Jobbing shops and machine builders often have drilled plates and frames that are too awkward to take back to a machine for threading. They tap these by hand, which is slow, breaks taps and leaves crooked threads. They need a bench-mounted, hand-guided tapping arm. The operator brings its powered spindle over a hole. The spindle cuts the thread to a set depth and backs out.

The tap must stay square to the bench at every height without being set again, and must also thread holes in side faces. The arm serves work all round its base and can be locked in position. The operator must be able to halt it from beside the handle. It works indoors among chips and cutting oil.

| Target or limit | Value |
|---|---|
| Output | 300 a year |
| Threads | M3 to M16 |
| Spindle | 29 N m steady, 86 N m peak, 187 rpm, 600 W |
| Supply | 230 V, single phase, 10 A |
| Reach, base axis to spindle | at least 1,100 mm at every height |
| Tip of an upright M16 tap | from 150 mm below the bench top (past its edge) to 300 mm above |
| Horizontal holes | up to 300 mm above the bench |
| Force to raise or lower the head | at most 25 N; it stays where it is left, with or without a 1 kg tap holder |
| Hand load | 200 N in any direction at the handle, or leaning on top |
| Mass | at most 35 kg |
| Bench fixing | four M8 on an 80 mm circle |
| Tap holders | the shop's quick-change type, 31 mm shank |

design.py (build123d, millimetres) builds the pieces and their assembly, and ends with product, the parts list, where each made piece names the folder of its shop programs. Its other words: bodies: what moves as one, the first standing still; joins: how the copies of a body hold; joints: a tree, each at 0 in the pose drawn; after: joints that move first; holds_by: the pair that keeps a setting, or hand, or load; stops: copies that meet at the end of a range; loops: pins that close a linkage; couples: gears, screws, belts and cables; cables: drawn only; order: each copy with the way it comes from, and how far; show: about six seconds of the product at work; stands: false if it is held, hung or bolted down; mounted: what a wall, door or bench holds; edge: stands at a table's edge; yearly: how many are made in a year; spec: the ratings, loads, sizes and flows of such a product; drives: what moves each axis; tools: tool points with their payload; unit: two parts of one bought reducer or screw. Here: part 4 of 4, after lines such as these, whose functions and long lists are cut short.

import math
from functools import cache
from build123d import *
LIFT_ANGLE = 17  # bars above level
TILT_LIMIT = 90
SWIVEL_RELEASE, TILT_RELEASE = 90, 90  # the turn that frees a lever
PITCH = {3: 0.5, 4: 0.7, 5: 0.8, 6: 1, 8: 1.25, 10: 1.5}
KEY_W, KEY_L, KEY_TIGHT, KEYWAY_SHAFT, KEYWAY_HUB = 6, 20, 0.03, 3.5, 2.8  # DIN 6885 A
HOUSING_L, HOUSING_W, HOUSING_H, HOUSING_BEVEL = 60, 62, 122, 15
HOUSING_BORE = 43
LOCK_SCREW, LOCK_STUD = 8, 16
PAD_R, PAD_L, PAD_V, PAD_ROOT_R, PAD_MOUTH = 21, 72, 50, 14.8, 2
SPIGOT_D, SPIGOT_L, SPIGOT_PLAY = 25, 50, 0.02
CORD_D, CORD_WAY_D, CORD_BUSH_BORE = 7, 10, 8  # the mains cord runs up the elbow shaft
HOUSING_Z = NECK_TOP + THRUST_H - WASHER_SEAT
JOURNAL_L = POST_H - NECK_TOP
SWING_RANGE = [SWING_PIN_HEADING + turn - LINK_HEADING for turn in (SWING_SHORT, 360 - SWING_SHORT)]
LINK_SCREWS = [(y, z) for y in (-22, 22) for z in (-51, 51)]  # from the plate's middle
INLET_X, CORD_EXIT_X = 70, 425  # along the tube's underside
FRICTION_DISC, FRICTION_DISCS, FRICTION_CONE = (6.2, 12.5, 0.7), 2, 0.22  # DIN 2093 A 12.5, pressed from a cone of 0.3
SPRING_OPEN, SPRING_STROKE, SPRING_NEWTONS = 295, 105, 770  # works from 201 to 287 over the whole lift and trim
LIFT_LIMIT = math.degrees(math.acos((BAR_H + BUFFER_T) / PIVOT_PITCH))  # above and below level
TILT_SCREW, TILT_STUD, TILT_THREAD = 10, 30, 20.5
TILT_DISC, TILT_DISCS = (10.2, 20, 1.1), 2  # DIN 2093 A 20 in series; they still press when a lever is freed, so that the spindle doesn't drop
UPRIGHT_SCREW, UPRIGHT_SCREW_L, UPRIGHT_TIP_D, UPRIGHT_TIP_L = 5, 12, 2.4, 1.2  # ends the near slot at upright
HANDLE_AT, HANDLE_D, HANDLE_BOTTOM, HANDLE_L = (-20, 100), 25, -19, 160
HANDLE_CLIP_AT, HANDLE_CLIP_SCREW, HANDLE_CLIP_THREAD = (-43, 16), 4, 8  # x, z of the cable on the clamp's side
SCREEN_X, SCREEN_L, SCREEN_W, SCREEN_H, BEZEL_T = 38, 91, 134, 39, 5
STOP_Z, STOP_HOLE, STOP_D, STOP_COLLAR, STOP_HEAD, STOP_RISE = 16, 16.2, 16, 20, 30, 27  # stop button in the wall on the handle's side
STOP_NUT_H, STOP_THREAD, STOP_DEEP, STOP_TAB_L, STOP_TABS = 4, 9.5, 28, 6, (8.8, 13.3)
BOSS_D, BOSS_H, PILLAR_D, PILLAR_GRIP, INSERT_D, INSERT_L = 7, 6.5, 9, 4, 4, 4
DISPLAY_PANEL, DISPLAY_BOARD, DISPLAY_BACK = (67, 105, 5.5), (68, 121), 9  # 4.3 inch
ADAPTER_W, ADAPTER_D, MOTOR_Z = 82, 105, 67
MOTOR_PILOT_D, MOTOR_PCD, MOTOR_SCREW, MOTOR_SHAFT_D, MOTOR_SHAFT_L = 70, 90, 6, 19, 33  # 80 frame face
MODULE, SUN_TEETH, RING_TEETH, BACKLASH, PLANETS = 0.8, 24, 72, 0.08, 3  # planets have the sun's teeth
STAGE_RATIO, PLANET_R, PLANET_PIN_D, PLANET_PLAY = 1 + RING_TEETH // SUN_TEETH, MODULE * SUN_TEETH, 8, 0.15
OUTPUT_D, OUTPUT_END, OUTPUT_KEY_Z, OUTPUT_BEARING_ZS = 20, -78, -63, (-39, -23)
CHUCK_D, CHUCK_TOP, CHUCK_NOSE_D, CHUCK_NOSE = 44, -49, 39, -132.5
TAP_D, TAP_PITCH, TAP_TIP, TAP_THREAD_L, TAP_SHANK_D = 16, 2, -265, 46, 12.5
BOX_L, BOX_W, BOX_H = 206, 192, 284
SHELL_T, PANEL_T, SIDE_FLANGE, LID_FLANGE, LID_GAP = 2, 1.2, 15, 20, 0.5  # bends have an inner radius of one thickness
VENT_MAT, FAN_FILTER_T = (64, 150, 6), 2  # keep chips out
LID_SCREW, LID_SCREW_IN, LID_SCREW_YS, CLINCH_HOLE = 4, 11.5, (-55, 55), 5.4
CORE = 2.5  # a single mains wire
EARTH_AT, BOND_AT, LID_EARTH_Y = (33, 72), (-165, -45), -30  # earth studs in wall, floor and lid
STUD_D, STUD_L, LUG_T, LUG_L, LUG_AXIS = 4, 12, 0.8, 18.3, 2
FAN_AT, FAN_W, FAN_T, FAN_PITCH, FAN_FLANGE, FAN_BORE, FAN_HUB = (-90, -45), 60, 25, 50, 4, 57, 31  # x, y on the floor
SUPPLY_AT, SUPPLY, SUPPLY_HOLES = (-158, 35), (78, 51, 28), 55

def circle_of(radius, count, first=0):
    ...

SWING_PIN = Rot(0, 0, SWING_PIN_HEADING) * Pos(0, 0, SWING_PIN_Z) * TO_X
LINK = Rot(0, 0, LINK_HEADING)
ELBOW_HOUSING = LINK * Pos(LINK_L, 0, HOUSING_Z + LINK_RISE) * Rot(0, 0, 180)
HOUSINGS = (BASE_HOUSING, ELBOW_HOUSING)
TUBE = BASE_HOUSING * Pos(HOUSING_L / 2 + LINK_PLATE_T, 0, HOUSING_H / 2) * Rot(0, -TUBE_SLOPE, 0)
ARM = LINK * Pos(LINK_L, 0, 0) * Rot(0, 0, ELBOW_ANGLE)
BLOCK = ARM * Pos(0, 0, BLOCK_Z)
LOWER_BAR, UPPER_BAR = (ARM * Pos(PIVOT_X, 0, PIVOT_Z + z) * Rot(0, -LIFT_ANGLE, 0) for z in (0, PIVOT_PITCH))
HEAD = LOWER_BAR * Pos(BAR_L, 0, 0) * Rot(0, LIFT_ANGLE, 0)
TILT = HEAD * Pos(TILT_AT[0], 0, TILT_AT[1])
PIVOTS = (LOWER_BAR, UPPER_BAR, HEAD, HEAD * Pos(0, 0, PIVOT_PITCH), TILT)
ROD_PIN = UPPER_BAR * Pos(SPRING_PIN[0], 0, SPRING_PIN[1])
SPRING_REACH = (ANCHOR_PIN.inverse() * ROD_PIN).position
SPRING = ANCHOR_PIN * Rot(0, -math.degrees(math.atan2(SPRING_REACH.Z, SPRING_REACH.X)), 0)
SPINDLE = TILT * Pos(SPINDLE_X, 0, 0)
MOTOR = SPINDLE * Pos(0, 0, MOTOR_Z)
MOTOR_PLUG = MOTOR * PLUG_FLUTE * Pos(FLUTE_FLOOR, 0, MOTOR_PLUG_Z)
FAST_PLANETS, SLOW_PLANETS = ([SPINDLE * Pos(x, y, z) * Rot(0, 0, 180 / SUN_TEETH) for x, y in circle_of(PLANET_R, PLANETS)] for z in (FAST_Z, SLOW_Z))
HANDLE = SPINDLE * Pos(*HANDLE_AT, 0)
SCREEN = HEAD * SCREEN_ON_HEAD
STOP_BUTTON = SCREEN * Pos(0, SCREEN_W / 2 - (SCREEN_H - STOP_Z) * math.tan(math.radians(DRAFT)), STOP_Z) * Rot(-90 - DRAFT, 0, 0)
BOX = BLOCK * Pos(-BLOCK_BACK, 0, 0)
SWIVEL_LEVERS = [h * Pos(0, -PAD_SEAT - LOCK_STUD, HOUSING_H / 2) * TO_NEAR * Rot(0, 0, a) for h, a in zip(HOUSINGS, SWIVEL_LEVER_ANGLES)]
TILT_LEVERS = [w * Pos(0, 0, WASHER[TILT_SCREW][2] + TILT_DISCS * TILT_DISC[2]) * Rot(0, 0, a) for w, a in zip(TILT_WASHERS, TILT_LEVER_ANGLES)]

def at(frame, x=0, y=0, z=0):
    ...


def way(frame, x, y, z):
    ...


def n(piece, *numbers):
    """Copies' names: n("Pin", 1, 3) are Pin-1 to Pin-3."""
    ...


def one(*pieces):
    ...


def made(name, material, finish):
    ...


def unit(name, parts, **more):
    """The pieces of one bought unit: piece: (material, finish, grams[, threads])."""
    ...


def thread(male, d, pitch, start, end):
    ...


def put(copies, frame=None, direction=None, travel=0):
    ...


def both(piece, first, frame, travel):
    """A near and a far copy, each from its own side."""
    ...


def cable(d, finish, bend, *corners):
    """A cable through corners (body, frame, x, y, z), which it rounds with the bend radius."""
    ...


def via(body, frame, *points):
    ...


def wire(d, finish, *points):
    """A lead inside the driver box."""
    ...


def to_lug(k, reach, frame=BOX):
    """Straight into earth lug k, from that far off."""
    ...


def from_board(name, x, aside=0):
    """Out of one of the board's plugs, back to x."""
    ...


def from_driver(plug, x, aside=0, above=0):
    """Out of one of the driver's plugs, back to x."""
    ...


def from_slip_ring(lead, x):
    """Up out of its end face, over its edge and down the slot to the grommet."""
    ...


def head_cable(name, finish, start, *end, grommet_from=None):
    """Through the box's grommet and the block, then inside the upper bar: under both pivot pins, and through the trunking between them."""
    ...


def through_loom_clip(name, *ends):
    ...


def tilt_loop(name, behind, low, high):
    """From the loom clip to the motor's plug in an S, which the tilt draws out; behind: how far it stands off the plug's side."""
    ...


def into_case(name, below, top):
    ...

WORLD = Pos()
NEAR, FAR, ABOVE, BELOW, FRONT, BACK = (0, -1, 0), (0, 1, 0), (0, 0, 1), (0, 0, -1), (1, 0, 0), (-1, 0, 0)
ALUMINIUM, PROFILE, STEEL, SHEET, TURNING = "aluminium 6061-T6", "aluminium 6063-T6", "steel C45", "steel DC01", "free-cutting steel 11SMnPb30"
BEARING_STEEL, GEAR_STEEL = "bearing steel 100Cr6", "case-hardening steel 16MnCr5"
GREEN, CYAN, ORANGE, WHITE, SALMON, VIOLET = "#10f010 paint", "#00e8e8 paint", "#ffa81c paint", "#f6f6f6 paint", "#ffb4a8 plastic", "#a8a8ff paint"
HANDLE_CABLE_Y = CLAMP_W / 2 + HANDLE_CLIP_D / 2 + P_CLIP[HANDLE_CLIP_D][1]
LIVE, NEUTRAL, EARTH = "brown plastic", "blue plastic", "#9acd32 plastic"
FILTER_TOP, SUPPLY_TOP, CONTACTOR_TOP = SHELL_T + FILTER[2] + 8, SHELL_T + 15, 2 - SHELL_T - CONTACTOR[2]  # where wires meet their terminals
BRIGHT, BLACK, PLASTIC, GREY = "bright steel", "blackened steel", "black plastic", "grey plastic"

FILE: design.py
SCREWS = {
    "End cap screw": "ISO10642 M4x16", "Link screw": "ISO4762 M6x12", "Link dowel": "ISO2338 6x16", "Shaft set screw": "ISO4026 M8x16",
    "Cheek screw": "ISO4762 M6x16", "Cheek dowel": "ISO2338 6x16", "Anchor pin": "ISO2338 12x35", "Anchor screw": "ISO4026 M4x5", "Pivot screw": "ISO7380 M6x12", "Spring pin screw": "ISO7380 M5x10",
    "Tilt washer": "ISO7089 M10", "Mount dowel": "ISO2338 6x16", "Mount screw": "ISO4762 M8x25", "Clamp screw": "ISO4762 M6x35", "Tenon screw": "ISO4762 M6x20",
    "Pinch screw": "ISO4762 M6x30", "Pinch nut": "ISO7040 M6", "Screen bar screw": "ISO4762 M4x16", "Case washer": "ISO7089 M4", "Case screw": "ISO4762 M4x12",
    "Insert": "INSERT M3x4", "Bezel screw": "ISO4762 M3x8", "Display screw": "ISO4762 M3x6", "Motor screw": "ISO4762 M6x16", "Chuck set screw": "ISO4026 M6x8",
    "Lid nut": "CLINCH M4", "Lid screw": "ISO7380 M4x8", "Box washer": "ISO7089 M6", "Box screw": "ISO4762 M6x16", "Stud": "STUD M4x12", "Standoff": "STANDOFF M3x8",
    "Wall nut": "ISO10511 M4", "Earth nut": "ISO4032 M4", "Board screw": "ISO4762 M3x6", "Floor nut": "ISO10511 M4",
    "Supply screw": "ISO7380 M3x5", "Fan screw": "ISO7380 M4x16", "Fan nut": "ISO10511 M4", "Trim screw": "ISO4017 M8x55", "Trim washer": "ISO7089 M8", "Trim nut": "ISO7040 M8",
    "Handle clip washer": "ISO7089 M4", "Handle clip screw": "ISO4762 M4x10", "Loom clip screw": "ISO7380 M5x16", "Loom clip washer": "ISO7089 M5", "Loom clip nut": "ISO7040 M5",
}
BLACK_SCREWS = ("Link screw", "Cheek screw", "Pivot screw", "Spring pin screw", "Screen bar screw", "Pinch nut")

LEVERS = {"base lever": ("Swivel", 1, "link", SWIVEL_LEVERS[0], LOCK_SCREW), "elbow lever": ("Swivel", 2, "link", SWIVEL_LEVERS[1], LOCK_SCREW),
          "near tilt lever": ("Tilt", 1, "spindle carrier", TILT_LEVERS[0], TILT_SCREW), "far tilt lever": ("Tilt", 2, "spindle carrier", TILT_LEVERS[1], TILT_SCREW)}
RELEASE = {"Swivel": SWIVEL_RELEASE, "Tilt": TILT_RELEASE}
TILT_FREE = {"near tilt lever": TILT_RELEASE, "far tilt lever": TILT_RELEASE}
MOTOR_FIXED = one("Motor frame", "Motor shield", "Motor stator", "Motor winding", "Motor front outer ring", "Motor rear outer ring", "Encoder board", "Encoder cover")
MOTOR_TURNING = one("Motor shaft", "Motor rotor", "Motor front inner ring", "Motor rear inner ring", "Encoder disc")
REDUCER_FIXED = one("Reducer adapter", "Ring gear", "Reducer nose", "Input outer ring", "Output seal") + n("Output outer ring", 1, 2)
REDUCER_INPUT, REDUCER_OUTPUT = one("Input sun", "Input inner ring"), one("Output shaft") + n("Output inner ring", 1, 2)
PLANET_COPIES = n("Fast planet", 1, PLANETS) + n("Slow planet", 1, PLANETS)
CHUCK = one("Chuck body", "Chuck sleeve", "Chuck spring", "Holder body", "Holder thrust ring", "Tap sleeve", "Clutch plate", "Clutch springs", "Clutch nut", "Release ring") + n("Chuck ball", 1, 3) + n("Clutch roller", 1, 3) + n("Tap lock ball", 1, 3)
STOP_BUTTON_PARTS = one("Stop button body", "Stop button head", "Stop button nut", "Stop button contacts")
LOOM_CLIP_PARTS, HANDLE_CLIP_PARTS = one("Loom clip", "Loom clip screw", "Loom clip washer", "Loom clip nut"), one("Handle clip", "Handle clip washer", "Handle clip screw")
IN_DRIVER = one("Driver plug", "Driver encoder plug", "Driver mains plug", "Driver control plug")
LINK_EARTH = ["Earth washer-4", "Earth terminal-6", "Earth nut-4"]
IN_BOX = (one("Box shell", "Box lid", "Vent mat", "Box grommet", "Lead grommet", "Servo driver", "Contactor", "Interface board", "Mains filter", "Filter terminals", "Power supply", "Supply terminals",
              "Fan filter", "Fan frame", "Fan rotor", "Mains switch") + IN_DRIVER + n("Stud", 1, 9) + n("Earth washer", 1, 3) + n("Earth nut", 1, 3) + n("Earth terminal", 1, 5)
          + [c for piece in ("Box side", "Lid seal", "Floor nut", "Supply screw") for c in n(piece, 1, 2)]
          + [c for piece in ("Lid nut", "Lid screw", "Box washer", "Box screw", "Standoff", "Wall nut", "Board screw", "Fan screw", "Fan nut") for c in n(piece, 1, 4)])


def housing_steps(k, ring, side):
    """The dowels, and the outer ring on the thrust bearing's side, into swivel housing k."""
    return [put(n("Swivel housing", k)), put(n("Swivel outer ring", ring), WORLD, side, 25), put(n("Link dowel", 2 * k - 1, 2 * k), HOUSINGS[k - 1], FRONT, 15)]


def thrust_bearing(k):
    return n("Thrust housing washer", k) + n("Thrust balls", k) + n("Thrust shaft washer", k)


def close_swivel(k, ring, side, cap):
    """The pad and the second bearing go in at the open end. Each ring is pressed by its own face, and no force passes through the needles."""
    return [steer(n("Lock pad", k), HOUSINGS[k - 1], (0, PAD_R - HOUSING_BORE / 2, 0), tuple(Vector(side) * HOUSING_H)),
            put(n("Swivel outer ring", ring), WORLD, side, 25), put(n("Swivel inner ring", ring), WORLD, side, 25), put([cap], WORLD, side, 15), put(n("End cap screw", 3 * k - 2, 3 * k), WORLD, side, 20),
            put(n("Swivel lever stud", k) + n("Swivel lever", k), HOUSINGS[k - 1], NEAR, 20)]


def pin_ends(k, springs=()):
    return both("Pivot washer", 2 * k - 1, ARM, 10) + [put([c], ARM, NEAR, 10) for c in springs] + both("Pivot screw", 2 * k - 1, ARM, 20)


def bushes(first):
    return both("Pivot bush", first, ARM, 12) + both("Pivot bush", first + 2, ARM, 12)


def steer(copies, frame, *moves):
    """Put in by several straight moves, listed from the place outward."""
    return {"put": copies, "path": [[round(v, 4) for v in (frame * Pos(*move)).position - frame.position] for move in moves]}


def link_screws(k):
    """They go in above and below the tube."""
    return [steer(n("Link screw", 4 * k - 3 + j), HOUSINGS[k - 1], (22, 0, 0), (0, 2 * y, 0)) for j, (y, _) in enumerate(LINK_SCREWS)]


product = {
    "name": "Servo tapping arm",
    "yearly": 300,
    "pieces": {
        **made("Base post", STEEL, "zinc steel"), **made("Swivel housing", ALUMINIUM, CYAN), **made("End cap", TURNING, "zinc steel"), **made("Cord cap", TURNING, "zinc steel"),
        **made("Lock pad", "brass C360", "brass"), **made("Link tube", "mild steel S235", GREEN), **made("Link plate", "mild steel S235", GREEN), **made("Swing lug", "mild steel S235", GREEN), **made("Elbow shaft", STEEL, "ground steel"),
        **made("Elbow block", ALUMINIUM, WHITE), **made("Cheek", ALUMINIUM, ORANGE), **made("Lower bar", PROFILE, GREEN), **made("Upper bar", PROFILE, GREEN),
        **made("Pivot pin", STEEL, "ground steel"), **made("Spring pin", STEEL, "ground steel"), **made("Pivot washer", TURNING, "zinc steel"), **made("Spring pin washer", TURNING, "zinc steel"),
        **made("Eye spacer", "acetal (POM)", "white plastic"), **made("Lift buffer", "rubber NBR", "black rubber"), **made("Near head plate", ALUMINIUM, WHITE), **made("Far head plate", ALUMINIUM, ORANGE),
        **made("Tilt block", ALUMINIUM, WHITE), **made("Clamp body", ALUMINIUM, WHITE), **made("Clamp cap", ALUMINIUM, WHITE), **made("Handle bracket", ALUMINIUM, WHITE),
        **made("Handle tube", ALUMINIUM, "aluminium"), **made("Handle cap", ALUMINIUM, "aluminium"), **made("Screen bar", ALUMINIUM, "aluminium"),
        **made("Screen case", "ABS", SALMON), **made("Screen bezel", "ABS", SALMON), **made("Box shell", SHEET, WHITE), **made("Box side", SHEET, WHITE), **made("Box lid", SHEET, WHITE),
        **made("Interface board", "FR4", "green plastic"), **made("Spring anchor", ALUMINIUM, "aluminium"), **made("Friction washer", "acetal (POM)", "white plastic"), **made("Tilt dog", "acetal (POM)", "white plastic"),
        **{name: {"bought": size, **({"finish": BLACK} if name in BLACK_SCREWS else {})} for name, size in SCREWS.items()},
        **unit("thrust ball bearing 51206, 30 x 52 x 16", {"Thrust housing washer": (BEARING_STEEL, "ground steel", 48), "Thrust balls": (BEARING_STEEL, BRIGHT, 33), "Thrust shaft washer": (BEARING_STEEL, "ground steel", 49)}),
        **unit("needle bearing inner ring IR 30 x 35 x 18", {"Swivel inner ring": (BEARING_STEEL, "ground steel", 36)}),
        **unit("sealed needle roller bearing without inner ring RNA4906-2RS, 35 x 47 x 17", {"Swivel outer ring": (BEARING_STEEL, BRIGHT, 80)}),
        **unit("adjustable clamping lever M8 x 16, flat lever 78 mm, zinc", {"Swivel lever stud": ("mild steel", BLACK, 22, [thread(True, LOCK_SCREW, PITCH[LOCK_SCREW], (0, 0, 0), (0, 0, -LOCK_STUD))]), "Swivel lever": ("zinc", "#eef0f6 paint", 95)}),
        **unit("adjustable clamping lever M10 x 30, flat lever 78 mm, zinc", {"Tilt lever stud": ("mild steel", BLACK, 34, [thread(True, TILT_SCREW, PITCH[TILT_SCREW], (0, 0, 0), (0, 0, -TILT_STUD))]), "Tilt lever": ("zinc", "#eef0f6 paint", 95)}),
        **unit("disc spring DIN 2093 A 12.5, pressed to 250 N", {"Friction disc spring": ("spring steel", BLACK, 0.51)}),
        **unit("disc spring DIN 2093 A 20, pressed flat", {"Tilt disc spring": ("spring steel", "zinc steel", 2.01)}),
        **unit("hardened dowel pin ISO 8734 16 x 50", {"Swing pin": ("alloy steel", "ground steel", 79)}),
        **unit("set screw with brass tip M5 x 12, socket 2.5", {"Upright screw": ("alloy steel", BLACK, 1.26, [thread(True, UPRIGHT_SCREW, PITCH[UPRIGHT_SCREW], (0, 0, UPRIGHT_SCREW_L), (0, 0, UPRIGHT_TIP_L))])}),
        **unit("flanged composite bush 16 x 18 x 12, flange 24", {"Pivot bush": ("mild steel strip with sintered bronze and PTFE lining", "tin-plated steel", 6.29)}),
        **unit(f"gas spring 8/19, stroke {SPRING_STROKE}, length {SPRING_OPEN}, {SPRING_NEWTONS} N, with release valve and screw-on eyes 12.1", {"Gas spring tube": ("mild steel S235", WHITE, 115), "Gas spring rod": ("steel C35", "chrome", 82)}),
        **unit("slit rubber grommet for a 16 mm hole in a 3 mm panel, for two cables", {"Grommet": ("rubber", "black rubber", 1.9)}),
        **unit("strain relief bushing, hole 12.7 x 11.4, round cord 7.2", {"Cord grommet": ("pa6", PLASTIC, 1.61)}),
        **unit("slit rubber grommet for a 12 mm hole in a 2 mm panel, for three leads", {"Lead grommet": ("rubber", "black rubber", 1)}),
        **unit("slit rubber grommet for a 27 mm hole in a 2 mm panel, for five cables", {"Box grommet": ("rubber", "black rubber", 3.8)}),
        **unit("nylon flanged bush 8 x 10 x 6, flange 14", {"Cord bush": ("pa6", PLASTIC, 0.28)}),
        **unit("crimp-on cord stop for a 7 mm cord, 9.4 x 6, brass", {"Cord stop": ("brass", "brass", 1.6)}),
        **unit("rubber U edging for a 3 mm edge, 32 long", {"Edge guard": ("rubber EPDM", "black rubber", 1)}),
        **unit("self-adhesive PVC mini trunking 40 x 16 with lid, 370 long", {"Cable trunking": ("pvc", "white plastic", 66)}),
        **unit("nylon P-clip for a 13 mm loom, 12 wide, M5", {"Loom clip": ("pa6", PLASTIC, 1.3)}, flexible=True),
        **unit("nylon P-clip for a 4 mm cable, 10 wide, M4", {"Handle clip": ("pa6", PLASTIC, 0.55)}, flexible=True),
        **unit("self-adhesive closed-cell NBR foam tape 10 x 3, 274 long", {"Lid seal": ("foam", "black rubber", 1.2)}),
        **unit("open-cell filter foam 30 ppi, 150 x 64 x 6", {"Vent mat": ("foam", "black rubber", 1.7)}),
        **unit("mesh filter in a plastic frame for a 60 mm fan, 2 thick", {"Fan filter": ("pa6", PLASTIC, 5)}),
        **unit("capsule slip ring 22 x 26, three ways, 250 V 10 A, with flying leads", {"Slip ring": ("pa6", PLASTIC, 20)}),
        **unit("weld stud ISO 13918 PT M4 x 12, coppered steel", {"Weld stud": ("mild steel", "copper", 1.2, [thread(True, STUD_D, PITCH[STUD_D], (0, 0, 2), (0, 0, STUD_L))])}),
        **unit("slit rubber cable bush for a 32 mm hole, 10 long, for five cables", {"Cable bush": ("rubber", "black rubber", 5.4)}),
        **unit("parallel key DIN6885 A 6 x 6 x 20, steel C45", {"Key": (STEEL, BRIGHT, 5.3)}),
        **unit("AC servo motor, 80 frame, 220 V 600 W, 3000 rpm, 1.91 N m (5.7 peak), 3.5 A, with 17-bit serial encoder", {
            "Motor frame": ("aluminium", "#fafaf0 paint", 480), "Motor shield": ("aluminium", "aluminium", 90), "Motor stator": ("electrical steel M270-35A", "dark grey steel", 570), "Motor winding": ("copper", "copper", 360),
            "Motor shaft": (STEEL, BRIGHT, 490), "Motor rotor": ("neodymium magnets", "nickel", 110), "Motor front inner ring": (BEARING_STEEL, BRIGHT, 33), "Motor front outer ring": (BEARING_STEEL, BRIGHT, 73),
            "Motor rear inner ring": (BEARING_STEEL, BRIGHT, 14), "Motor rear outer ring": (BEARING_STEEL, BRIGHT, 31), "Encoder disc": ("glass", "chrome", 6), "Encoder board": ("FR4", "green plastic", 14), "Encoder cover": ("aluminium", "#fafaf0 paint", 50)}),
        **unit("keyed angled servo plug, 4 power contacts 250 V 12 A and 7 encoder contacts", {"Motor plug": ("pa6", PLASTIC, 12)}),
        **unit("planetary reducer, size 80, two stages, 16:1, 110 N m", {
            "Reducer adapter": ("aluminium", VIOLET, 500, [thread(False, MOTOR_SCREW, PITCH[MOTOR_SCREW], (x, y, MOTOR_Z), (x, y, MOTOR_Z - 13)) for x, y in circle_of(MOTOR_PCD / 2, 4, 45)]),
            "Ring gear": ("alloy steel 42CrMo4", VIOLET, 680), "Reducer nose": ("aluminium", VIOLET, 310), "Input sun": (GEAR_STEEL, BRIGHT, 135), "Input inner ring": (BEARING_STEEL, BRIGHT, 16), "Input outer ring": (BEARING_STEEL, BRIGHT, 34),
            "Fast planet": (GEAR_STEEL, BRIGHT, 16), "Planet carrier": (GEAR_STEEL, BRIGHT, 135), "Slow planet": (GEAR_STEEL, BRIGHT, 26), "Output shaft": (GEAR_STEEL, BRIGHT, 370),
            "Output inner ring": (BEARING_STEEL, BRIGHT, 26), "Output outer ring": (BEARING_STEEL, BRIGHT, 54), "Output seal": ("rubber NBR", "black rubber", 12)}),
        **unit("quick-change tapping chuck, shank 31, M3 to M16, with M16 safety clutch holder", {
            "Chuck body": (GEAR_STEEL, BRIGHT, 650, [thread(False, 6, PITCH[6], (0, CHUCK_D / 2, OUTPUT_KEY_Z), (0, OUTPUT_D / 2 + KEYWAY_HUB, OUTPUT_KEY_Z))]), "Chuck sleeve": (GEAR_STEEL, "#a8a89e paint", 160),
            "Chuck spring": ("spring steel", BRIGHT, 12), "Chuck ball": (BEARING_STEEL, BRIGHT, 2), "Holder body": (GEAR_STEEL, "#585854 paint", 480), "Holder thrust ring": (BEARING_STEEL, BRIGHT, 18), "Tap sleeve": (GEAR_STEEL, BRIGHT, 205),
            "Clutch roller": (BEARING_STEEL, BRIGHT, 1.2), "Clutch plate": (GEAR_STEEL, BRIGHT, 52), "Clutch springs": ("spring steel", BLACK, 48), "Tap lock ball": (BEARING_STEEL, BRIGHT, 0.2), "Clutch nut": (GEAR_STEEL, BRIGHT, 130), "Release ring": (GEAR_STEEL, BRIGHT, 12)}),
        **unit("machine tap M16 x 2, HSS, 110 long, shank 12.5, square 10", {"Tap": ("high-speed steel", BRIGHT, 100)}),
        **unit("round rocker switch, hole 15, momentary forward-off-reverse, 24 V 3 A", {"Handle switch": ("pa6", GREY, 4)}),
        **unit("rubber tube plug 25 x 2 with cord hole", {"Handle plug": ("rubber", "grey rubber", 4)}),
        **unit("self-adhesive closed-cell NBR foam tape 3 x 1.5, laid as a frame", {"Screen gasket": ("foam", "black rubber", 0.3)}),
        **unit("touch screen module 4.3 inch, 24 V 3 W, RS-485", {"Touch screen": ("glass", "#283038 plastic", 110)}),
        **unit("AC servo driver 230 V 750 W, 4 A (12 A peak), with tapping cycle, enable input, dynamic brake, overload and heat cut-outs", {"Servo driver": ("aluminium", "dark grey paint", 950)}),
        **unit("keyed motor plug for the servo driver, 4 poles, 250 V 12 A", {"Driver plug": ("pa6", "green plastic", 7)}),
        **unit("keyed encoder plug for the servo driver, 6 poles and shield", {"Driver encoder plug": ("pa6", GREY, 6)}),
        **unit("keyed mains plug for the servo driver, 3 poles, 250 V 12 A", {"Driver mains plug": ("pa6", PLASTIC, 8)}),
        **unit("keyed control plug for the servo driver, 8 poles, 24 V", {"Driver control plug": ("pa6", "green plastic", 7)}),
        **unit("miniature contactor 230 V 12 A, coil 24 V DC 3 W", {"Contactor": ("pa6", GREY, 200)}),
        **unit("mains filter 250 V 10 A", {"Mains filter": ("steel", "zinc steel", 105), "Filter terminals": ("pa6", PLASTIC, 5)}),
        **unit("switch-mode power supply in a vented case, 230 V to 24 V 1.1 A 25 W, screw terminals", {
            "Supply terminals": ("pa6", PLASTIC, 8), "Power supply": ("aluminium", "aluminium", 165, [thread(False, 3, PITCH[3], (k * SUPPLY_HOLES / 2, 0, 0), (k * SUPPLY_HOLES / 2, 0, 3.5)) for k in (-1, 1)])}),
        **unit("ball-bearing axial fan 60 x 60 x 25, 24 V 2.4 W, 38 m3/h", {"Fan frame": ("pbt, glass-filled", PLASTIC, 38), "Fan rotor": ("pbt, glass-filled", "dark grey plastic", 26)}),
        **unit("emergency stop button 16 mm, 30 mm head, twist release, 2 NC, 24 V 3 A", {
            "Stop button body": ("pa6", PLASTIC, 5, [thread(True, STOP_D, 1, (0, 0, -STOP_THREAD), (0, 0, -0.5))]), "Stop button head": ("pa6", "red plastic", 6),
            "Stop button nut": ("pa6", GREY, 1, [thread(False, STOP_D, 1, (0, 0, 0), (0, 0, STOP_NUT_H))]), "Stop button contacts": ("pa6", GREY, 5)}),
        **unit("rectangular rocker switch 21 x 24, cut-out 19.2 x 22, 2-pole, 250 V 10 A", {"Mains switch": ("pa6", PLASTIC, 8)}),
        **unit("IEC appliance inlet C14, 10 A, with fuse and notch for a latching cord, snap-in, 3 mm panel", {"Mains inlet": ("pa6", PLASTIC, 17)}),  # holds a fuse 5 x 20, T6.3 A
        **unit("toothed lock washer DIN 6798 A for M4, 9 across", {"Earth washer": ("spring steel", "zinc steel", 0.3)}),
        **unit("insulated crimp ring lug for an M4 stud, 1 to 2.5 mm2 earth wire", {"Earth terminal": ("copper, tinned", "tin", 0.8)}),
    },
    "bodies": {
        "base": one("Base post", "Swing pin", "Thrust shaft washer", "Thrust balls", "End cap") + n("Swivel inner ring", 1, 2) + n("End cap screw", 1, 3),
        "link": one("Link tube", "Swing lug", "Mains inlet", "Weld stud", "Cord grommet", "Cord stop") + LINK_EARTH + n("Link screw", 1, 8) + n("Swivel outer ring", 1, 4) + n("Link dowel", 1, 4)
        + [c for piece in ("Swivel housing", "Thrust housing washer", "Link plate", "Lock pad") for c in n(piece, 1, 2)],
        "elbow": one("Elbow shaft", "Cord cap", "Cord bush", "Slip ring", "Cable bush", "Elbow block", "Spring anchor", "Anchor pin", "Anchor screw", "Trim screw", "Trim nut") + ["Thrust shaft washer-2", "Thrust balls-2"]
        + n("Swivel inner ring", 3, 4) + n("End cap screw", 4, 6) + [c for piece in ("Shaft set screw", "Trim washer", "Cheek", "Pivot pin") for c in n(piece, 1, 2)]
        + n("Cheek screw", 1, 8) + n("Cheek dowel", 1, 4) + n("Pivot washer", 1, 4) + n("Pivot screw", 1, 4) + IN_BOX,
        "lower bar": one("Lower bar", "Tilt dog") + n("Pivot bush", 1, 4),
        "upper bar": one("Upper bar", "Spring pin", "Lift buffer", "Cable trunking") + n("Pivot bush", 5, 8) + [c for piece in ("Edge guard", "Eye spacer", "Spring pin washer", "Spring pin screw") for c in n(piece, 1, 2)],
        "spring tube": one("Gas spring tube"),
        "spring rod": one("Gas spring rod"),
        "head": one("Near head plate", "Far head plate", "Screen bar", "Screen case", "Screen bezel", "Screen gasket", "Touch screen", "Grommet", "Upright screw") + STOP_BUTTON_PARTS + LOOM_CLIP_PARTS
        + n("Pivot pin", 3, 5) + n("Friction washer", 1, 2) + n("Friction disc spring", 1, FRICTION_DISCS) + n("Pivot washer", 5, 10) + n("Pivot screw", 5, 10)
        + n("Screen bar screw", 1, 2) + n("Case washer", 1, 2) + n("Case screw", 1, 2) + n("Insert", 1, 8) + n("Bezel screw", 1, 4) + n("Display screw", 1, 4),
        "spindle carrier": one("Tilt block", "Clamp body", "Clamp cap", "Handle bracket", "Tenon screw", "Pinch screw", "Pinch nut", "Handle tube", "Handle plug", "Handle cap", "Handle switch", "Motor plug") + n("Clamp screw", 1, 4) + n("Motor screw", 1, 4)
        + [c for piece in ("Tilt washer", "Mount dowel", "Mount screw") for c in n(piece, 1, 2)] + n("Tilt disc spring", 1, 2 * TILT_DISCS) + HANDLE_CLIP_PARTS + MOTOR_FIXED + REDUCER_FIXED,
        "spindle": REDUCER_OUTPUT + CHUCK + one("Chuck set screw", "Tap") + ["Key-2"],
        "first carrier": one("Planet carrier"),
        "rotor": MOTOR_TURNING + REDUCER_INPUT + ["Key-1"],
        **{c.lower(): [c] for c in PLANET_COPIES},
        **{name: n(f"{kind} lever stud", k) + n(f"{kind} lever", k) for name, (kind, k, *_) in LEVERS.items()},
    },
    # Screws in metal get medium threadlocker, except the levers' and the lid's; it isn't listed as a join
    "joins": [
        *[["Link tube-1", c, "weld"] for c in n("Link plate", 1, 2)],  # MIG fillet all round
        ["Swing lug-1", "Link plate-1", "weld"], ["Swing pin-1", "Base post-1", "press"],
        *[["Box shell-1", c, "weld"] for c in n("Box side", 1, 2)],  # spot welds along the flanges
        *[[f"{piece}-{k}", f"Swivel housing-{(k + 1) // 2}", "press"] for piece in ("Swivel outer ring", "Link dowel") for k in range(1, 5)],
        *[[c, shaft, "press"] for k, shaft in ((1, "Base post-1"), (2, "Elbow shaft-1")) for c in n("Swivel inner ring", 2 * k - 1, 2 * k) + n("Thrust shaft washer", k)],
        ["Cable bush-1", "Elbow block-1", "press"], ["Cord bush-1", "Cord cap-1", "press"], ["Slip ring-1", "Elbow block-1", "glue"],
        ["Weld stud-1", "Link tube-1", "weld"], *[[c, "Link tube-1", "snap"] for c in one("Mains inlet", "Cord grommet")], ["Grommet-1", "Screen case-1", "snap"],
        *[[c, "Upper bar-1", "glue"] for c in one("Lift buffer", "Cable trunking") + n("Edge guard", 1, 2)],
        *[[c, "Elbow block-1", "press"] for c in n("Cheek dowel", 1, 4)],
        *[[c, "Tilt block-1", "press"] for c in n("Mount dowel", 1, 2)],
        *[[f"Pivot bush-{k}", "Lower bar-1" if k < 5 else "Upper bar-1", "press"] for k in range(1, 9)],
        *[[c, "Ring gear-1", "clamp"] for c in one("Clamp body", "Clamp cap")],
        ["Handle bracket-1", "Handle tube-1", "clamp"], ["Handle cap-1", "Handle tube-1", "glue"], ["Handle plug-1", "Handle tube-1", "press"], ["Handle switch-1", "Handle cap-1", "snap"],
        ["Key-1", "Motor shaft-1", "press"], ["Key-2", "Output shaft-1", "press"],
        ["Tap-1", "Tap sleeve-1", "press"],
        ["Motor plug-1", "Motor frame-1", "press"], *[[c, "Servo driver-1", "press"] for c in IN_DRIVER],
        *[[c, "Screen bezel-1", "press"] for c in n("Insert", 1, 8)],
        ["Screen gasket-1", "Screen bezel-1", "glue"], *[[c, "Box lid-1", "glue"] for c in n("Lid seal", 1, 2) + one("Vent mat")],
        *[[c, "Box shell-1", "press"] for c in n("Stud", 1, 8) + n("Standoff", 1, 4)],  # self-clinching
        *[[c, "Box lid-1", "press"] for c in n("Lid nut", 1, 4) + ["Stud-9"]],
        *[[c, "Box shell-1", "snap"] for c in one("Mains switch", "Box grommet", "Lead grommet")],
    ],
    "joints": [
        # The elbow needs no stop, as the mains pass it by a slip ring. At the base, the lead hangs from the link 110 from the axis and is clipped to the bench opposite the swing pin
        {"name": "base swivel", "type": "hinge", "on": "base", "moves": "link", "at": [0, 0, HOUSING_Z], "axis": [0, 0, 1], "range": SWING_RANGE, "holds_by": ["Lock pad-1", "Base post-1"], "after": {"base lever": SWIVEL_RELEASE}},
        {"name": "elbow swivel", "type": "hinge", "on": "link", "moves": "elbow", "at": at(BLOCK), "axis": [0, 0, 1], "holds_by": ["Lock pad-2", "Elbow shaft-1"], "after": {"elbow lever": SWIVEL_RELEASE}},
        # The gas spring carries the lift's weight; the friction pivot, bushes and spring hold 16 N at the head against the 3 N left over and half the holder's 10 N
        {"name": "lift", "type": "hinge", "on": "elbow", "moves": "lower bar", "at": at(LOWER_BAR), "axis": way(ARM, *NEAR), "range": [-LIFT_LIMIT - LIFT_ANGLE, LIFT_LIMIT - LIFT_ANGLE], "holds_by": ["Friction washer-1", "Lower bar-1"]},
        {"name": "upper pivot", "type": "hinge", "on": "elbow", "moves": "upper bar", "at": at(UPPER_BAR), "axis": way(ARM, *NEAR)},
        {"name": "head pivot", "type": "hinge", "on": "upper bar", "moves": "head", "at": at(PIVOTS[3]), "axis": way(ARM, *NEAR)},
        {"name": "spring eye", "type": "hinge", "on": "elbow", "moves": "spring tube", "at": at(SPRING), "axis": way(ARM, *NEAR)},
        {"name": "spring stroke", "type": "slide", "on": "spring tube", "moves": "spring rod", "at": at(ROD_PIN), "axis": way(SPRING, *FRONT), "range": [SPRING_OPEN - SPRING_STROKE - SPRING_REACH.length, SPRING_OPEN - SPRING_REACH.length]},
        {"name": "tilt", "type": "hinge", "on": "head", "moves": "spindle carrier", "at": at(TILT), "axis": way(ARM, *FAR), "range": [0, TILT_LIMIT], "holds_by": ["Tilt washer-1", "Near head plate-1"], "after": TILT_FREE},
        *[{"name": name, "type": "screw", "on": body, "moves": name, "at": at(place), "axis": way(place, *ABOVE), "pitch": PITCH[d], "range": [0, RELEASE[kind]]} for name, (kind, _, body, place, d) in LEVERS.items()],
        *[{"name": name, "type": "hinge", "on": "spindle carrier", "moves": name, "at": at(SPINDLE), "axis": [0, 0, -1]} for name in ("spindle", "first carrier", "rotor")],
        *[{"name": c.lower(), "type": "hinge", "on": "first carrier" if "Fast" in c else "spindle", "moves": c.lower(), "at": at(p), "axis": [0, 0, -1]} for c, p in zip(PLANET_COPIES, FAST_PLANETS + SLOW_PLANETS)],
    ],
    "loops": [{"between": ["lower bar", "head"], "at": at(HEAD), "axis": way(ARM, *NEAR)}, {"between": ["spring rod", "upper bar"], "at": at(ROD_PIN), "axis": way(ARM, *NEAR)}],
    "stops": [
        *[{"joint": "base swivel", "at": turn, "between": ["Swing lug-1", "Swing pin-1"]} for turn in SWING_RANGE],
        *[{"joint": "lift", "at": k * LIFT_LIMIT - LIFT_ANGLE, "between": ["Lower bar-1", "Lift buffer-1"]} for k in (1, -1)],
        {"joint": "tilt", "at": 0, "between": ["Tilt lever stud-1", "Upright screw-1"]}, {"joint": "tilt", "at": TILT_LIMIT, "between": ["Tilt lever stud-1", "Near head plate-1"]},
    ],
    "couples": [
        {"follows": "first carrier", "drive": "spindle", "ratio": STAGE_RATIO, "between": ["Planet carrier-1", "Output shaft-1"], "unit": True},
        {"follows": "rotor", "drive": "first carrier", "ratio": STAGE_RATIO, "between": ["Input sun-1", "Planet carrier-1"], "unit": True},
        *[{"follows": c.lower(), "drive": "first carrier" if "Fast" in c else "spindle", "ratio": 1 - STAGE_RATIO, "between": [c, "Planet carrier-1" if "Fast" in c else "Output shaft-1"], "unit": True} for c in PLANET_COPIES],
    ],
    # 1.91 N m x 16 x 0.95 = 29 N m; 3000 rpm / 16 = 187.5 rpm
    "drives": [{"joint": "spindle", "by": ["Motor stator-1", "Motor rotor-1"], "rated": 29, "peak": 86, "speed": 1125, "brake": False}],
    "tools": [{"on": "Tap-1", "at": at(SPINDLE, 0, 0, TAP_TIP), "payload_kg": 1}],
    # Supply rails
    #   230 V AC, 10 A: latching lead > inlet with fuse T6.3 A under the link > 3 x 1 cord through link and elbow shaft > slip ring > two-pole switch > filter > contactor > servo driver (4 A, 12 A peak); filter > 24 V supply.
    #   Earth: inlet > stud in the link, and inlet > slip ring > its own stud on the box. Floor stud > 24 V supply, lid, and driver > motor cable > motor frame and head. The filter's can stands on bare metal.
    #   Cord and motor cable are screened, and the screens are earthed.
    #   24 V DC, 1.1 A: supply > interface board (fused 1 A) > fan 0.1 A, touch screen 0.13 A, contactor coil 0.13 A, handle switch 0.01 A.
    # Motor (3.5 A, 10.5 A peak): driver, by the 4 x 0.75 cable. Encoder (5 V, battery and data, a pair each, and the shield): driver, by the 6 mm cable. The motor has no brake.
    # Touch screen: RS-485 to the driver through the board. Handle switch: the board's optocouplers, to the driver's forward and reverse inputs.
    # Stop button, by a four-core cable: one contact feeds the contactor's coil and the handle switch; the other feeds the driver's enable input through an optocoupler.
    #   Without enable the driver brakes the motor and drops its cycle, and it starts again only on a new command.
    # Between the loom clip and the spindle carrier the motor, encoder and handle cables hang free, 250, 226 and 246 long; with the spindle level their ends lie 203, 196 and 153 apart.
    "cables": [
        head_cable("motor", "black rubber", from_driver("motor", -178), *tilt_loop("motor", 72, -38, 104)),
        head_cable("encoder", "black rubber", from_driver("encoder", -190), *tilt_loop("encoder", 60, -42, 102)),
        head_cable("screen", "grey rubber", from_board("screen", -45), *into_case("screen", 24, SCREEN_H - BOSS_H - DISPLAY_BACK)),
        head_cable("stop", "yellow plastic", [*from_board("stop", -90), (-90, 60, 110)], *into_case("stop", 17, STOP_Z), *via("head", STOP_BUTTON, (STOP_TABS[0] / 2, 0, -STOP_DEEP - STOP_TAB_L / 2)), grommet_from=-70),

        head_cable("handle", "grey rubber", from_board("handle", -40), *through_loom_clip("handle", 21, 56), *via("head", HEAD, (140, 22, 60)), *via("spindle carrier", HEAD, (128, 20, 118)),
                   *via("spindle carrier", SPINDLE, *[(HANDLE_CLIP_AT[0], HANDLE_CABLE_Y, z) for z in (94, HANDLE_BOTTOM - 16)]), *via("spindle carrier", HANDLE, (0, 0, HANDLE_BOTTOM - 16), (0, 0, HANDLE_BOTTOM + HANDLE_L - 12))),
        cable(CORD_D, "black rubber", 22, *via("link", TUBE, (INLET_X - 3, 0, -8), (INLET_X - 3, 0, 14), (CORD_EXIT_X, 0, 14), (CORD_EXIT_X, 0, -90)),  # inlet to slip ring
              *via("link", ELBOW_HOUSING, (0, 0, -34), (0, 0, JOURNAL_L + SPIGOT_L))),
        cable(CORE, EARTH, 3.2 * CORE, *via("link", TUBE, (INLET_X - 9, 0, -8), (INLET_X - 9, 0, 6), (INLET_X - 35, 0, 6), *to_lug(5, (-16.7, 0, 0), TUBE))),  # inlet to the link's stud
        wire(CORE, LIVE, *from_slip_ring("live", -46), (-46, 70, 55), (-24, 70, 55)),  # slip ring to switch
        wire(CORE, NEUTRAL, *from_slip_ring("neutral", -40), (-40, 58, 55), (-24, 58, 55)),
        wire(CORE, EARTH, *from_slip_ring("earth", -22), (-22, EARTH_AT[0], 33), *to_lug(0, (0, 0, -20.7))),  # slip ring to its stud
        wire(CORE, LIVE, (-24, 70, 65), (-68, 70, 65), (-83, 52, 62), (-83, 52, FILTER_TOP)),  # switch to filter
        wire(CORE, NEUTRAL, (-24, 58, 65), (-60, 58, 65), (-83, 36, 62), (-83, 36, FILTER_TOP)),
        wire(CORE, LIVE, (-115.5, 50, FILTER_TOP), (-115.5, 50, 151), (CONTACTOR_TOP, 50, 151)),  # filter to contactor
        wire(CORE, NEUTRAL, (-115.5, 39, FILTER_TOP), (-115.5, 41, 151), (CONTACTOR_TOP, 41, 151)),
        wire(CORE, LIVE, (-119, 54, FILTER_TOP), (-119, 54, 50), (-174, 4, 50), (-174, 4, SUPPLY_TOP)),  # filter to 24 V supply
        wire(CORE, NEUTRAL, (-119, 34, FILTER_TOP), (-119, 34, 47), (-166, 4, 47), (-166, 4, SUPPLY_TOP)),
        wire(CORE, LIVE, *from_driver("mains", -176, -3, 4), (-176, 50, 179), (CONTACTOR_TOP, 50, 179)),  # driver to contactor
        wire(CORE, NEUTRAL, *from_driver("mains", -170, 3, 4), (-170, 41, 179), (CONTACTOR_TOP, 41, 179)),
        wire(CORE, EARTH, (SUPPLY_AT[0], 4, SUPPLY_TOP), (SUPPLY_AT[0], 4, 32), (BOND_AT[0], -14, 32), *to_lug(1, (0, 12.7, 0))),  # floor stud to 24 V supply, driver and lid
        wire(CORE, EARTH, *from_driver("mains", BOND_AT[0], 0, -4), (BOND_AT[0], -77, 171), *to_lug(2, (0, -13.7, 0))),
        wire(CORE, EARTH, *reversed(to_lug(3, (14.7, 0, 0))), (-132, BOND_AT[1], 38), (LID_SCREW_IN - BOX_L, 5, 38), *to_lug(4, (0, 16.7, 0))),
        wire(4, "grey rubber", *from_board("supply", -146), (-146, 33, 85), (-146, 4, 45), (-146, 4, SUPPLY_TOP)),
        wire(3, "black rubber", *from_board("fan", -24), (-24, 22, 195), (-24, -24, 180), (-24, -24, 45), (FAN_AT[0] + 27, FAN_AT[1], 45), (FAN_AT[0] + 27, FAN_AT[1], SHELL_T + FAN_FILTER_T + FAN_T)),
        wire(3, "grey rubber", *from_board("coil", -72), (-72, 68, 179), (CONTACTOR_TOP, 68, 179)),
        wire(5, "grey rubber", *from_board("driver", -180), *reversed(from_driver("control", -180))),
    ],
    "order": [
        put(one("Base post")), put(one("Swing pin"), SWING_PIN, ABOVE, 30),
        put(thrust_bearing(1), WORLD, ABOVE, 145), put(["Swivel inner ring-1"], WORLD, ABOVE, 125),
        {"group": "base housing", "steps": housing_steps(1, 1, BELOW)},
        {"group": "swing link", "steps": [
            put(one("Link tube")), put(["Link plate-1"], LINK, BACK, 20), put(["Link plate-2"], LINK, FRONT, 20), put(one("Swing lug"), LINK, FRONT, 20), put(one("Weld stud"), TUBE, BELOW, 85),
            *[steer([c], TUBE, (0, 0, -20), (7, 0, 0), (0, 0, -65)) for c in LINK_EARTH],
            put(["@base housing"], LINK, BACK, 20), *link_screws(1)]},
        put(["@swing link"], WORLD, ABOVE, 130), *close_swivel(1, 2, ABOVE, "End cap-1"),
        {"group": "trim screw", "steps": [put(one("Trim screw")), *[put([c], WORLD, ABOVE, 60) for c in n("Trim washer", 1, 2) + one("Trim nut")]]},
        {"group": "elbow housing", "steps": housing_steps(2, 4, ABOVE)},
        {"group": "cord cap", "steps": [put(one("Cord cap")), put(one("Cord bush"), WORLD, ABOVE, 15)]},
        {"group": "elbow swivel", "steps": [
            put(one("Elbow block")), put(one("Slip ring"), WORLD, BELOW, 85), put(one("Elbow shaft"), WORLD, BELOW, 55), put(n("Shaft set screw", 1, 2) + one("Cable bush"), ARM, FRONT, 22),
            put(["@trim screw"], WORLD, BELOW, 25), put(n("Cheek dowel", 1, 2), ARM, NEAR, 15), put(n("Cheek dowel", 3, 4), ARM, FAR, 15),
            put(thrust_bearing(2), WORLD, BELOW, 145), put(["Swivel inner ring-4"], WORLD, BELOW, 125), put(["@elbow housing"], WORLD, BELOW, 130),
            put(one("Cord stop"), WORLD, BELOW, 15), *close_swivel(2, 3, BELOW, "@cord cap")]},
        put(["@elbow swivel"], LINK, FRONT, 20), *link_screws(2), put(one("Mains inlet", "Cord grommet"), TUBE, BELOW, 40),
        put(["Cheek-2"], ARM, FAR, 15), put(n("Cheek screw", 5, 8), ARM, FAR, 25),
        {"group": "upper bar", "steps": [
            put(one("Upper bar")), put(one("Cable trunking"), UPPER_BAR, BACK, 480), put(["Edge guard-1"], UPPER_BAR, BACK, 40), put(["Edge guard-2"], UPPER_BAR, FRONT, 40), put(one("Lift buffer"), UPPER_BAR, BELOW, 10),
            *bushes(5), *[steer(n("Eye spacer", k), UPPER_BAR, (0, y, 0), (0, 0, -40)) for k, y in ((1, 9.5), (2, -9.5))]]},
        {"group": "gas spring", "steps": [
            put(one("Spring anchor")), put(one("Gas spring tube", "Gas spring rod"), SPRING, FRONT, 30), put(one("Anchor pin"), ARM, NEAR, 40), put(one("Anchor screw"), WORLD, ABOVE, 12)]},
        {"group": "bars", "steps": [
            put(one("Lower bar")), *bushes(1), put(["@gas spring"], LOWER_BAR, ABOVE, 60),
            put(["@upper bar"], UPPER_BAR, ABOVE, 70), put(one("Spring pin"), ARM, NEAR, 70), *both("Spring pin washer", 1, ARM, 10), *both("Spring pin screw", 1, ARM, 15)]},
        put(["@bars"], ARM, FRONT, 70), put(n("Pivot pin", 1, 2), ARM, NEAR, 85),
        put(["Cheek-1"], ARM, NEAR, 15), put(n("Cheek screw", 1, 4), ARM, NEAR, 25), *pin_ends(1), *pin_ends(2),
        put(one("Tilt dog"), LOWER_BAR, FRONT, 80), put(n("Pivot pin", 3, 4), ARM, NEAR, 90), *both("Friction washer", 1, ARM, 15), put(one("Far head plate"), ARM, FAR, 20),
        {"group": "tilt clamp", "steps": [
            put(one("Tilt block")), put(n("Mount dowel", 1, 2), ARM, FRONT, 15), put(one("Clamp body"), ARM, FRONT, 15), put(n("Mount screw", 1, 2), ARM, FRONT, 45),
            put(one("Handle bracket"), ARM, FAR, 20), put(one("Tenon screw"), WORLD, BELOW, 30), *[put([c], ARM, FAR, 15) for c in HANDLE_CLIP_PARTS], put(["Pivot pin-5"], ARM, NEAR, 85)]},
        put(["@tilt clamp"], ARM, NEAR, 85), put(one("Near head plate"), ARM, NEAR, 20), *pin_ends(3, n("Friction disc spring", 1, FRICTION_DISCS)), *pin_ends(4), *pin_ends(5), *both("Tilt washer", 1, ARM, 10),
        *[put([c], ARM, NEAR if k < TILT_DISCS else FAR, 10) for k, c in enumerate(n("Tilt disc spring", 1, 2 * TILT_DISCS))],
        put(one("Tilt lever stud", "Tilt lever"), ARM, NEAR, 35), put(["Tilt lever stud-2", "Tilt lever-2"], ARM, FAR, 35), put(one("Upright screw"), WORLD, ABOVE, 25),
        {"group": "motor", "steps": [put(MOTOR_FIXED + MOTOR_TURNING), put(["Key-1"], ARM, FAR, 10)]},
        {"group": "spindle unit", "steps": [
            put(REDUCER_FIXED + REDUCER_INPUT + REDUCER_OUTPUT + PLANET_COPIES + one("Planet carrier")), put(["@motor"], WORLD, ABOVE, 40),
            *[steer(n("Motor screw", k + 1), MOTOR, (0, 0, 20), (x, y, 0)) for k, (x, y) in enumerate(circle_of(MOTOR_PCD / 2, 4, 45))],
            put(["Key-2"], ARM, FAR, 10), put(CHUCK, WORLD, BELOW, 35), put(one("Chuck set screw"), ARM, FAR, 15)]},
        put(["@spindle unit"], ARM, FRONT, 60), put(one("Clamp cap"), ARM, FRONT, 50), put(n("Clamp screw", 1, 4), ARM, FRONT, 50), put(one("Motor plug"), MOTOR_PLUG, FRONT, 12),
        {"group": "handle", "steps": [put(one("Handle tube")), put(one("Handle cap"), WORLD, ABOVE, 15), put(one("Handle switch"), WORLD, ABOVE, 25), put(one("Handle plug"), WORLD, BELOW, 15)]},
        put(["@handle"], WORLD, ABOVE, 40), put(one("Pinch screw"), ARM, FRONT, 35), put(one("Pinch nut"), ARM, BACK, 12),
        put(one("Screen bar"), SCREEN, ABOVE, 20), *both("Screen bar screw", 1, ARM, 20),
        {"group": "screen case", "steps": [
            put(one("Screen case")), put(one("Grommet"), SCREEN, BELOW, 10), put(one("Loom clip screw"), SCREEN, ABOVE, 55), *[put([c], SCREEN, BELOW, 20) for c in one("Loom clip", "Loom clip washer", "Loom clip nut")],
            put(one("Stop button body", "Stop button head"), STOP_BUTTON, ABOVE, 15), *[steer([c], STOP_BUTTON, (0, 0, -12), (0, -40, 0)) for c in one("Stop button nut", "Stop button contacts")]]},
        put(["@screen case"], SCREEN, ABOVE, 20), put(n("Case washer", 1, 2), SCREEN, ABOVE, 45), put(n("Case screw", 1, 2), SCREEN, ABOVE, 55),
        {"group": "screen", "steps": [put(one("Screen bezel")), put(n("Insert", 1, 8), SCREEN, BELOW, 10), put(one("Screen gasket"), SCREEN, BELOW, 15), put(one("Touch screen"), SCREEN, BELOW, 15), put(n("Display screw", 1, 4), SCREEN, BELOW, 12)]},
        put(["@screen"], SCREEN, ABOVE, 25), put(n("Bezel screw", 1, 4), SCREEN, BELOW, 42),
        {"group": "driver box", "steps": [
            put(one("Box shell")), put(n("Stud", 1, 5) + n("Standoff", 1, 4), ARM, FRONT, 15), put(n("Stud", 6, 8), WORLD, BELOW, 15), *both("Box side", 1, ARM, 25), put(one("Box grommet", "Lead grommet", "Mains switch"), ARM, FRONT, 30),
            *[put([c], ARM, BACK, 210) for c in one("Earth washer", "Earth terminal", "Earth nut")],
            *[steer([c], ARM, (0, 0, 15), (-65, 0, 0)) for c in ["Earth washer-2", *n("Earth terminal", 2, 4), "Earth nut-2"]],
            put(one("Interface board"), ARM, BACK, 210), put(n("Board screw", 1, 4), ARM, BACK, 210),
            *[steer(copies, ARM, (0, 0, 25), (-210, 0, 0)) for copies in (one("Mains filter", "Filter terminals"), n("Floor nut", 1, 2), one("Fan filter"), one("Fan frame", "Fan rotor"))],
            steer(n("Fan nut", 3, 4), ARM, (12, 0, 0), (0, 0, 35), (-210, 0, 0)), put(n("Fan nut", 1, 2), ARM, BACK, 110), put(n("Fan screw", 1, 4), WORLD, BELOW, 20),
            steer(one("Power supply", "Supply terminals"), ARM, (0, 0, 25), (-90, 0, 0)), put(n("Supply screw", 1, 2), WORLD, BELOW, 10),
            put(one("Servo driver", "Contactor"), ARM, BACK, 210), put(n("Wall nut", 1, 4), ARM, BACK, 210), put(IN_DRIVER, ARM, BACK, 80)]},
        put(["@driver box"], ARM, BACK, 60), put(n("Box washer", 1, 4), ARM, BACK, 210), put(n("Box screw", 1, 4), ARM, BACK, 230),
        {"group": "lid", "steps": [put(one("Box lid")), put(n("Lid nut", 1, 2), WORLD, ABOVE, 10), put(n("Lid nut", 3, 4), WORLD, BELOW, 10), put(["Stud-9"], WORLD, BELOW, 15),
                                   *[put([c], WORLD, ABOVE, 15) for c in ("Earth washer-3", "Earth terminal-5", "Earth nut-3")], put(n("Lid seal", 1, 2) + one("Vent mat"), ARM, FRONT, 25)]},
        put(["@lid"], ARM, BACK, 30), put(n("Lid screw", 1, 2), WORLD, BELOW, 12), put(n("Lid screw", 3, 4), WORLD, ABOVE, 12),
        put(one("Tap"), WORLD, BELOW, 35),
    ],
    "show": [
        {"move": {"base lever": SWIVEL_RELEASE, "elbow lever": SWIVEL_RELEASE}, "seconds": 0.3},
        {"move": {"base swivel": 50, "elbow swivel": -45, "lift": -14}, "seconds": 1.3},
        {"move": {"lift": -14.7, "spindle": 1080}, "seconds": 1.1, "steady": True},
        {"move": {"lift": -14, "spindle": 0, **TILT_FREE}, "seconds": 1, "steady": True},
        {"move": {"base swivel": 20, "elbow swivel": -25, "lift": -22, "tilt": 90}, "seconds": 1.3},
        {"move": {"base swivel": 0, "elbow swivel": 0, "lift": 0, "tilt": 0}, "seconds": 1.2},
        {"move": {name: 0 for name in LEVERS}, "seconds": 0.3},
    ],
    "stands": False,
    "mounted": ["Base post-1"],
    "edge": [1, 0, 60],  # bolted near the bench's edge, over which the head reaches down
    "spec": {
        "grams": 30000,
        "volts": 230, "watts": 600, "mates": [["Base post-1", "PCD 80"]],
        "loads": [{"on": "Handle tube-1", "newtons": 200, "way": way(ARM, *FRONT)}, {"on": "Box shell-1", "newtons": 200, "way": list(BELOW), "at": at(BOX, -BOX_L / 2, 0, BOX_H)}],  # a hand's full force
    },
}
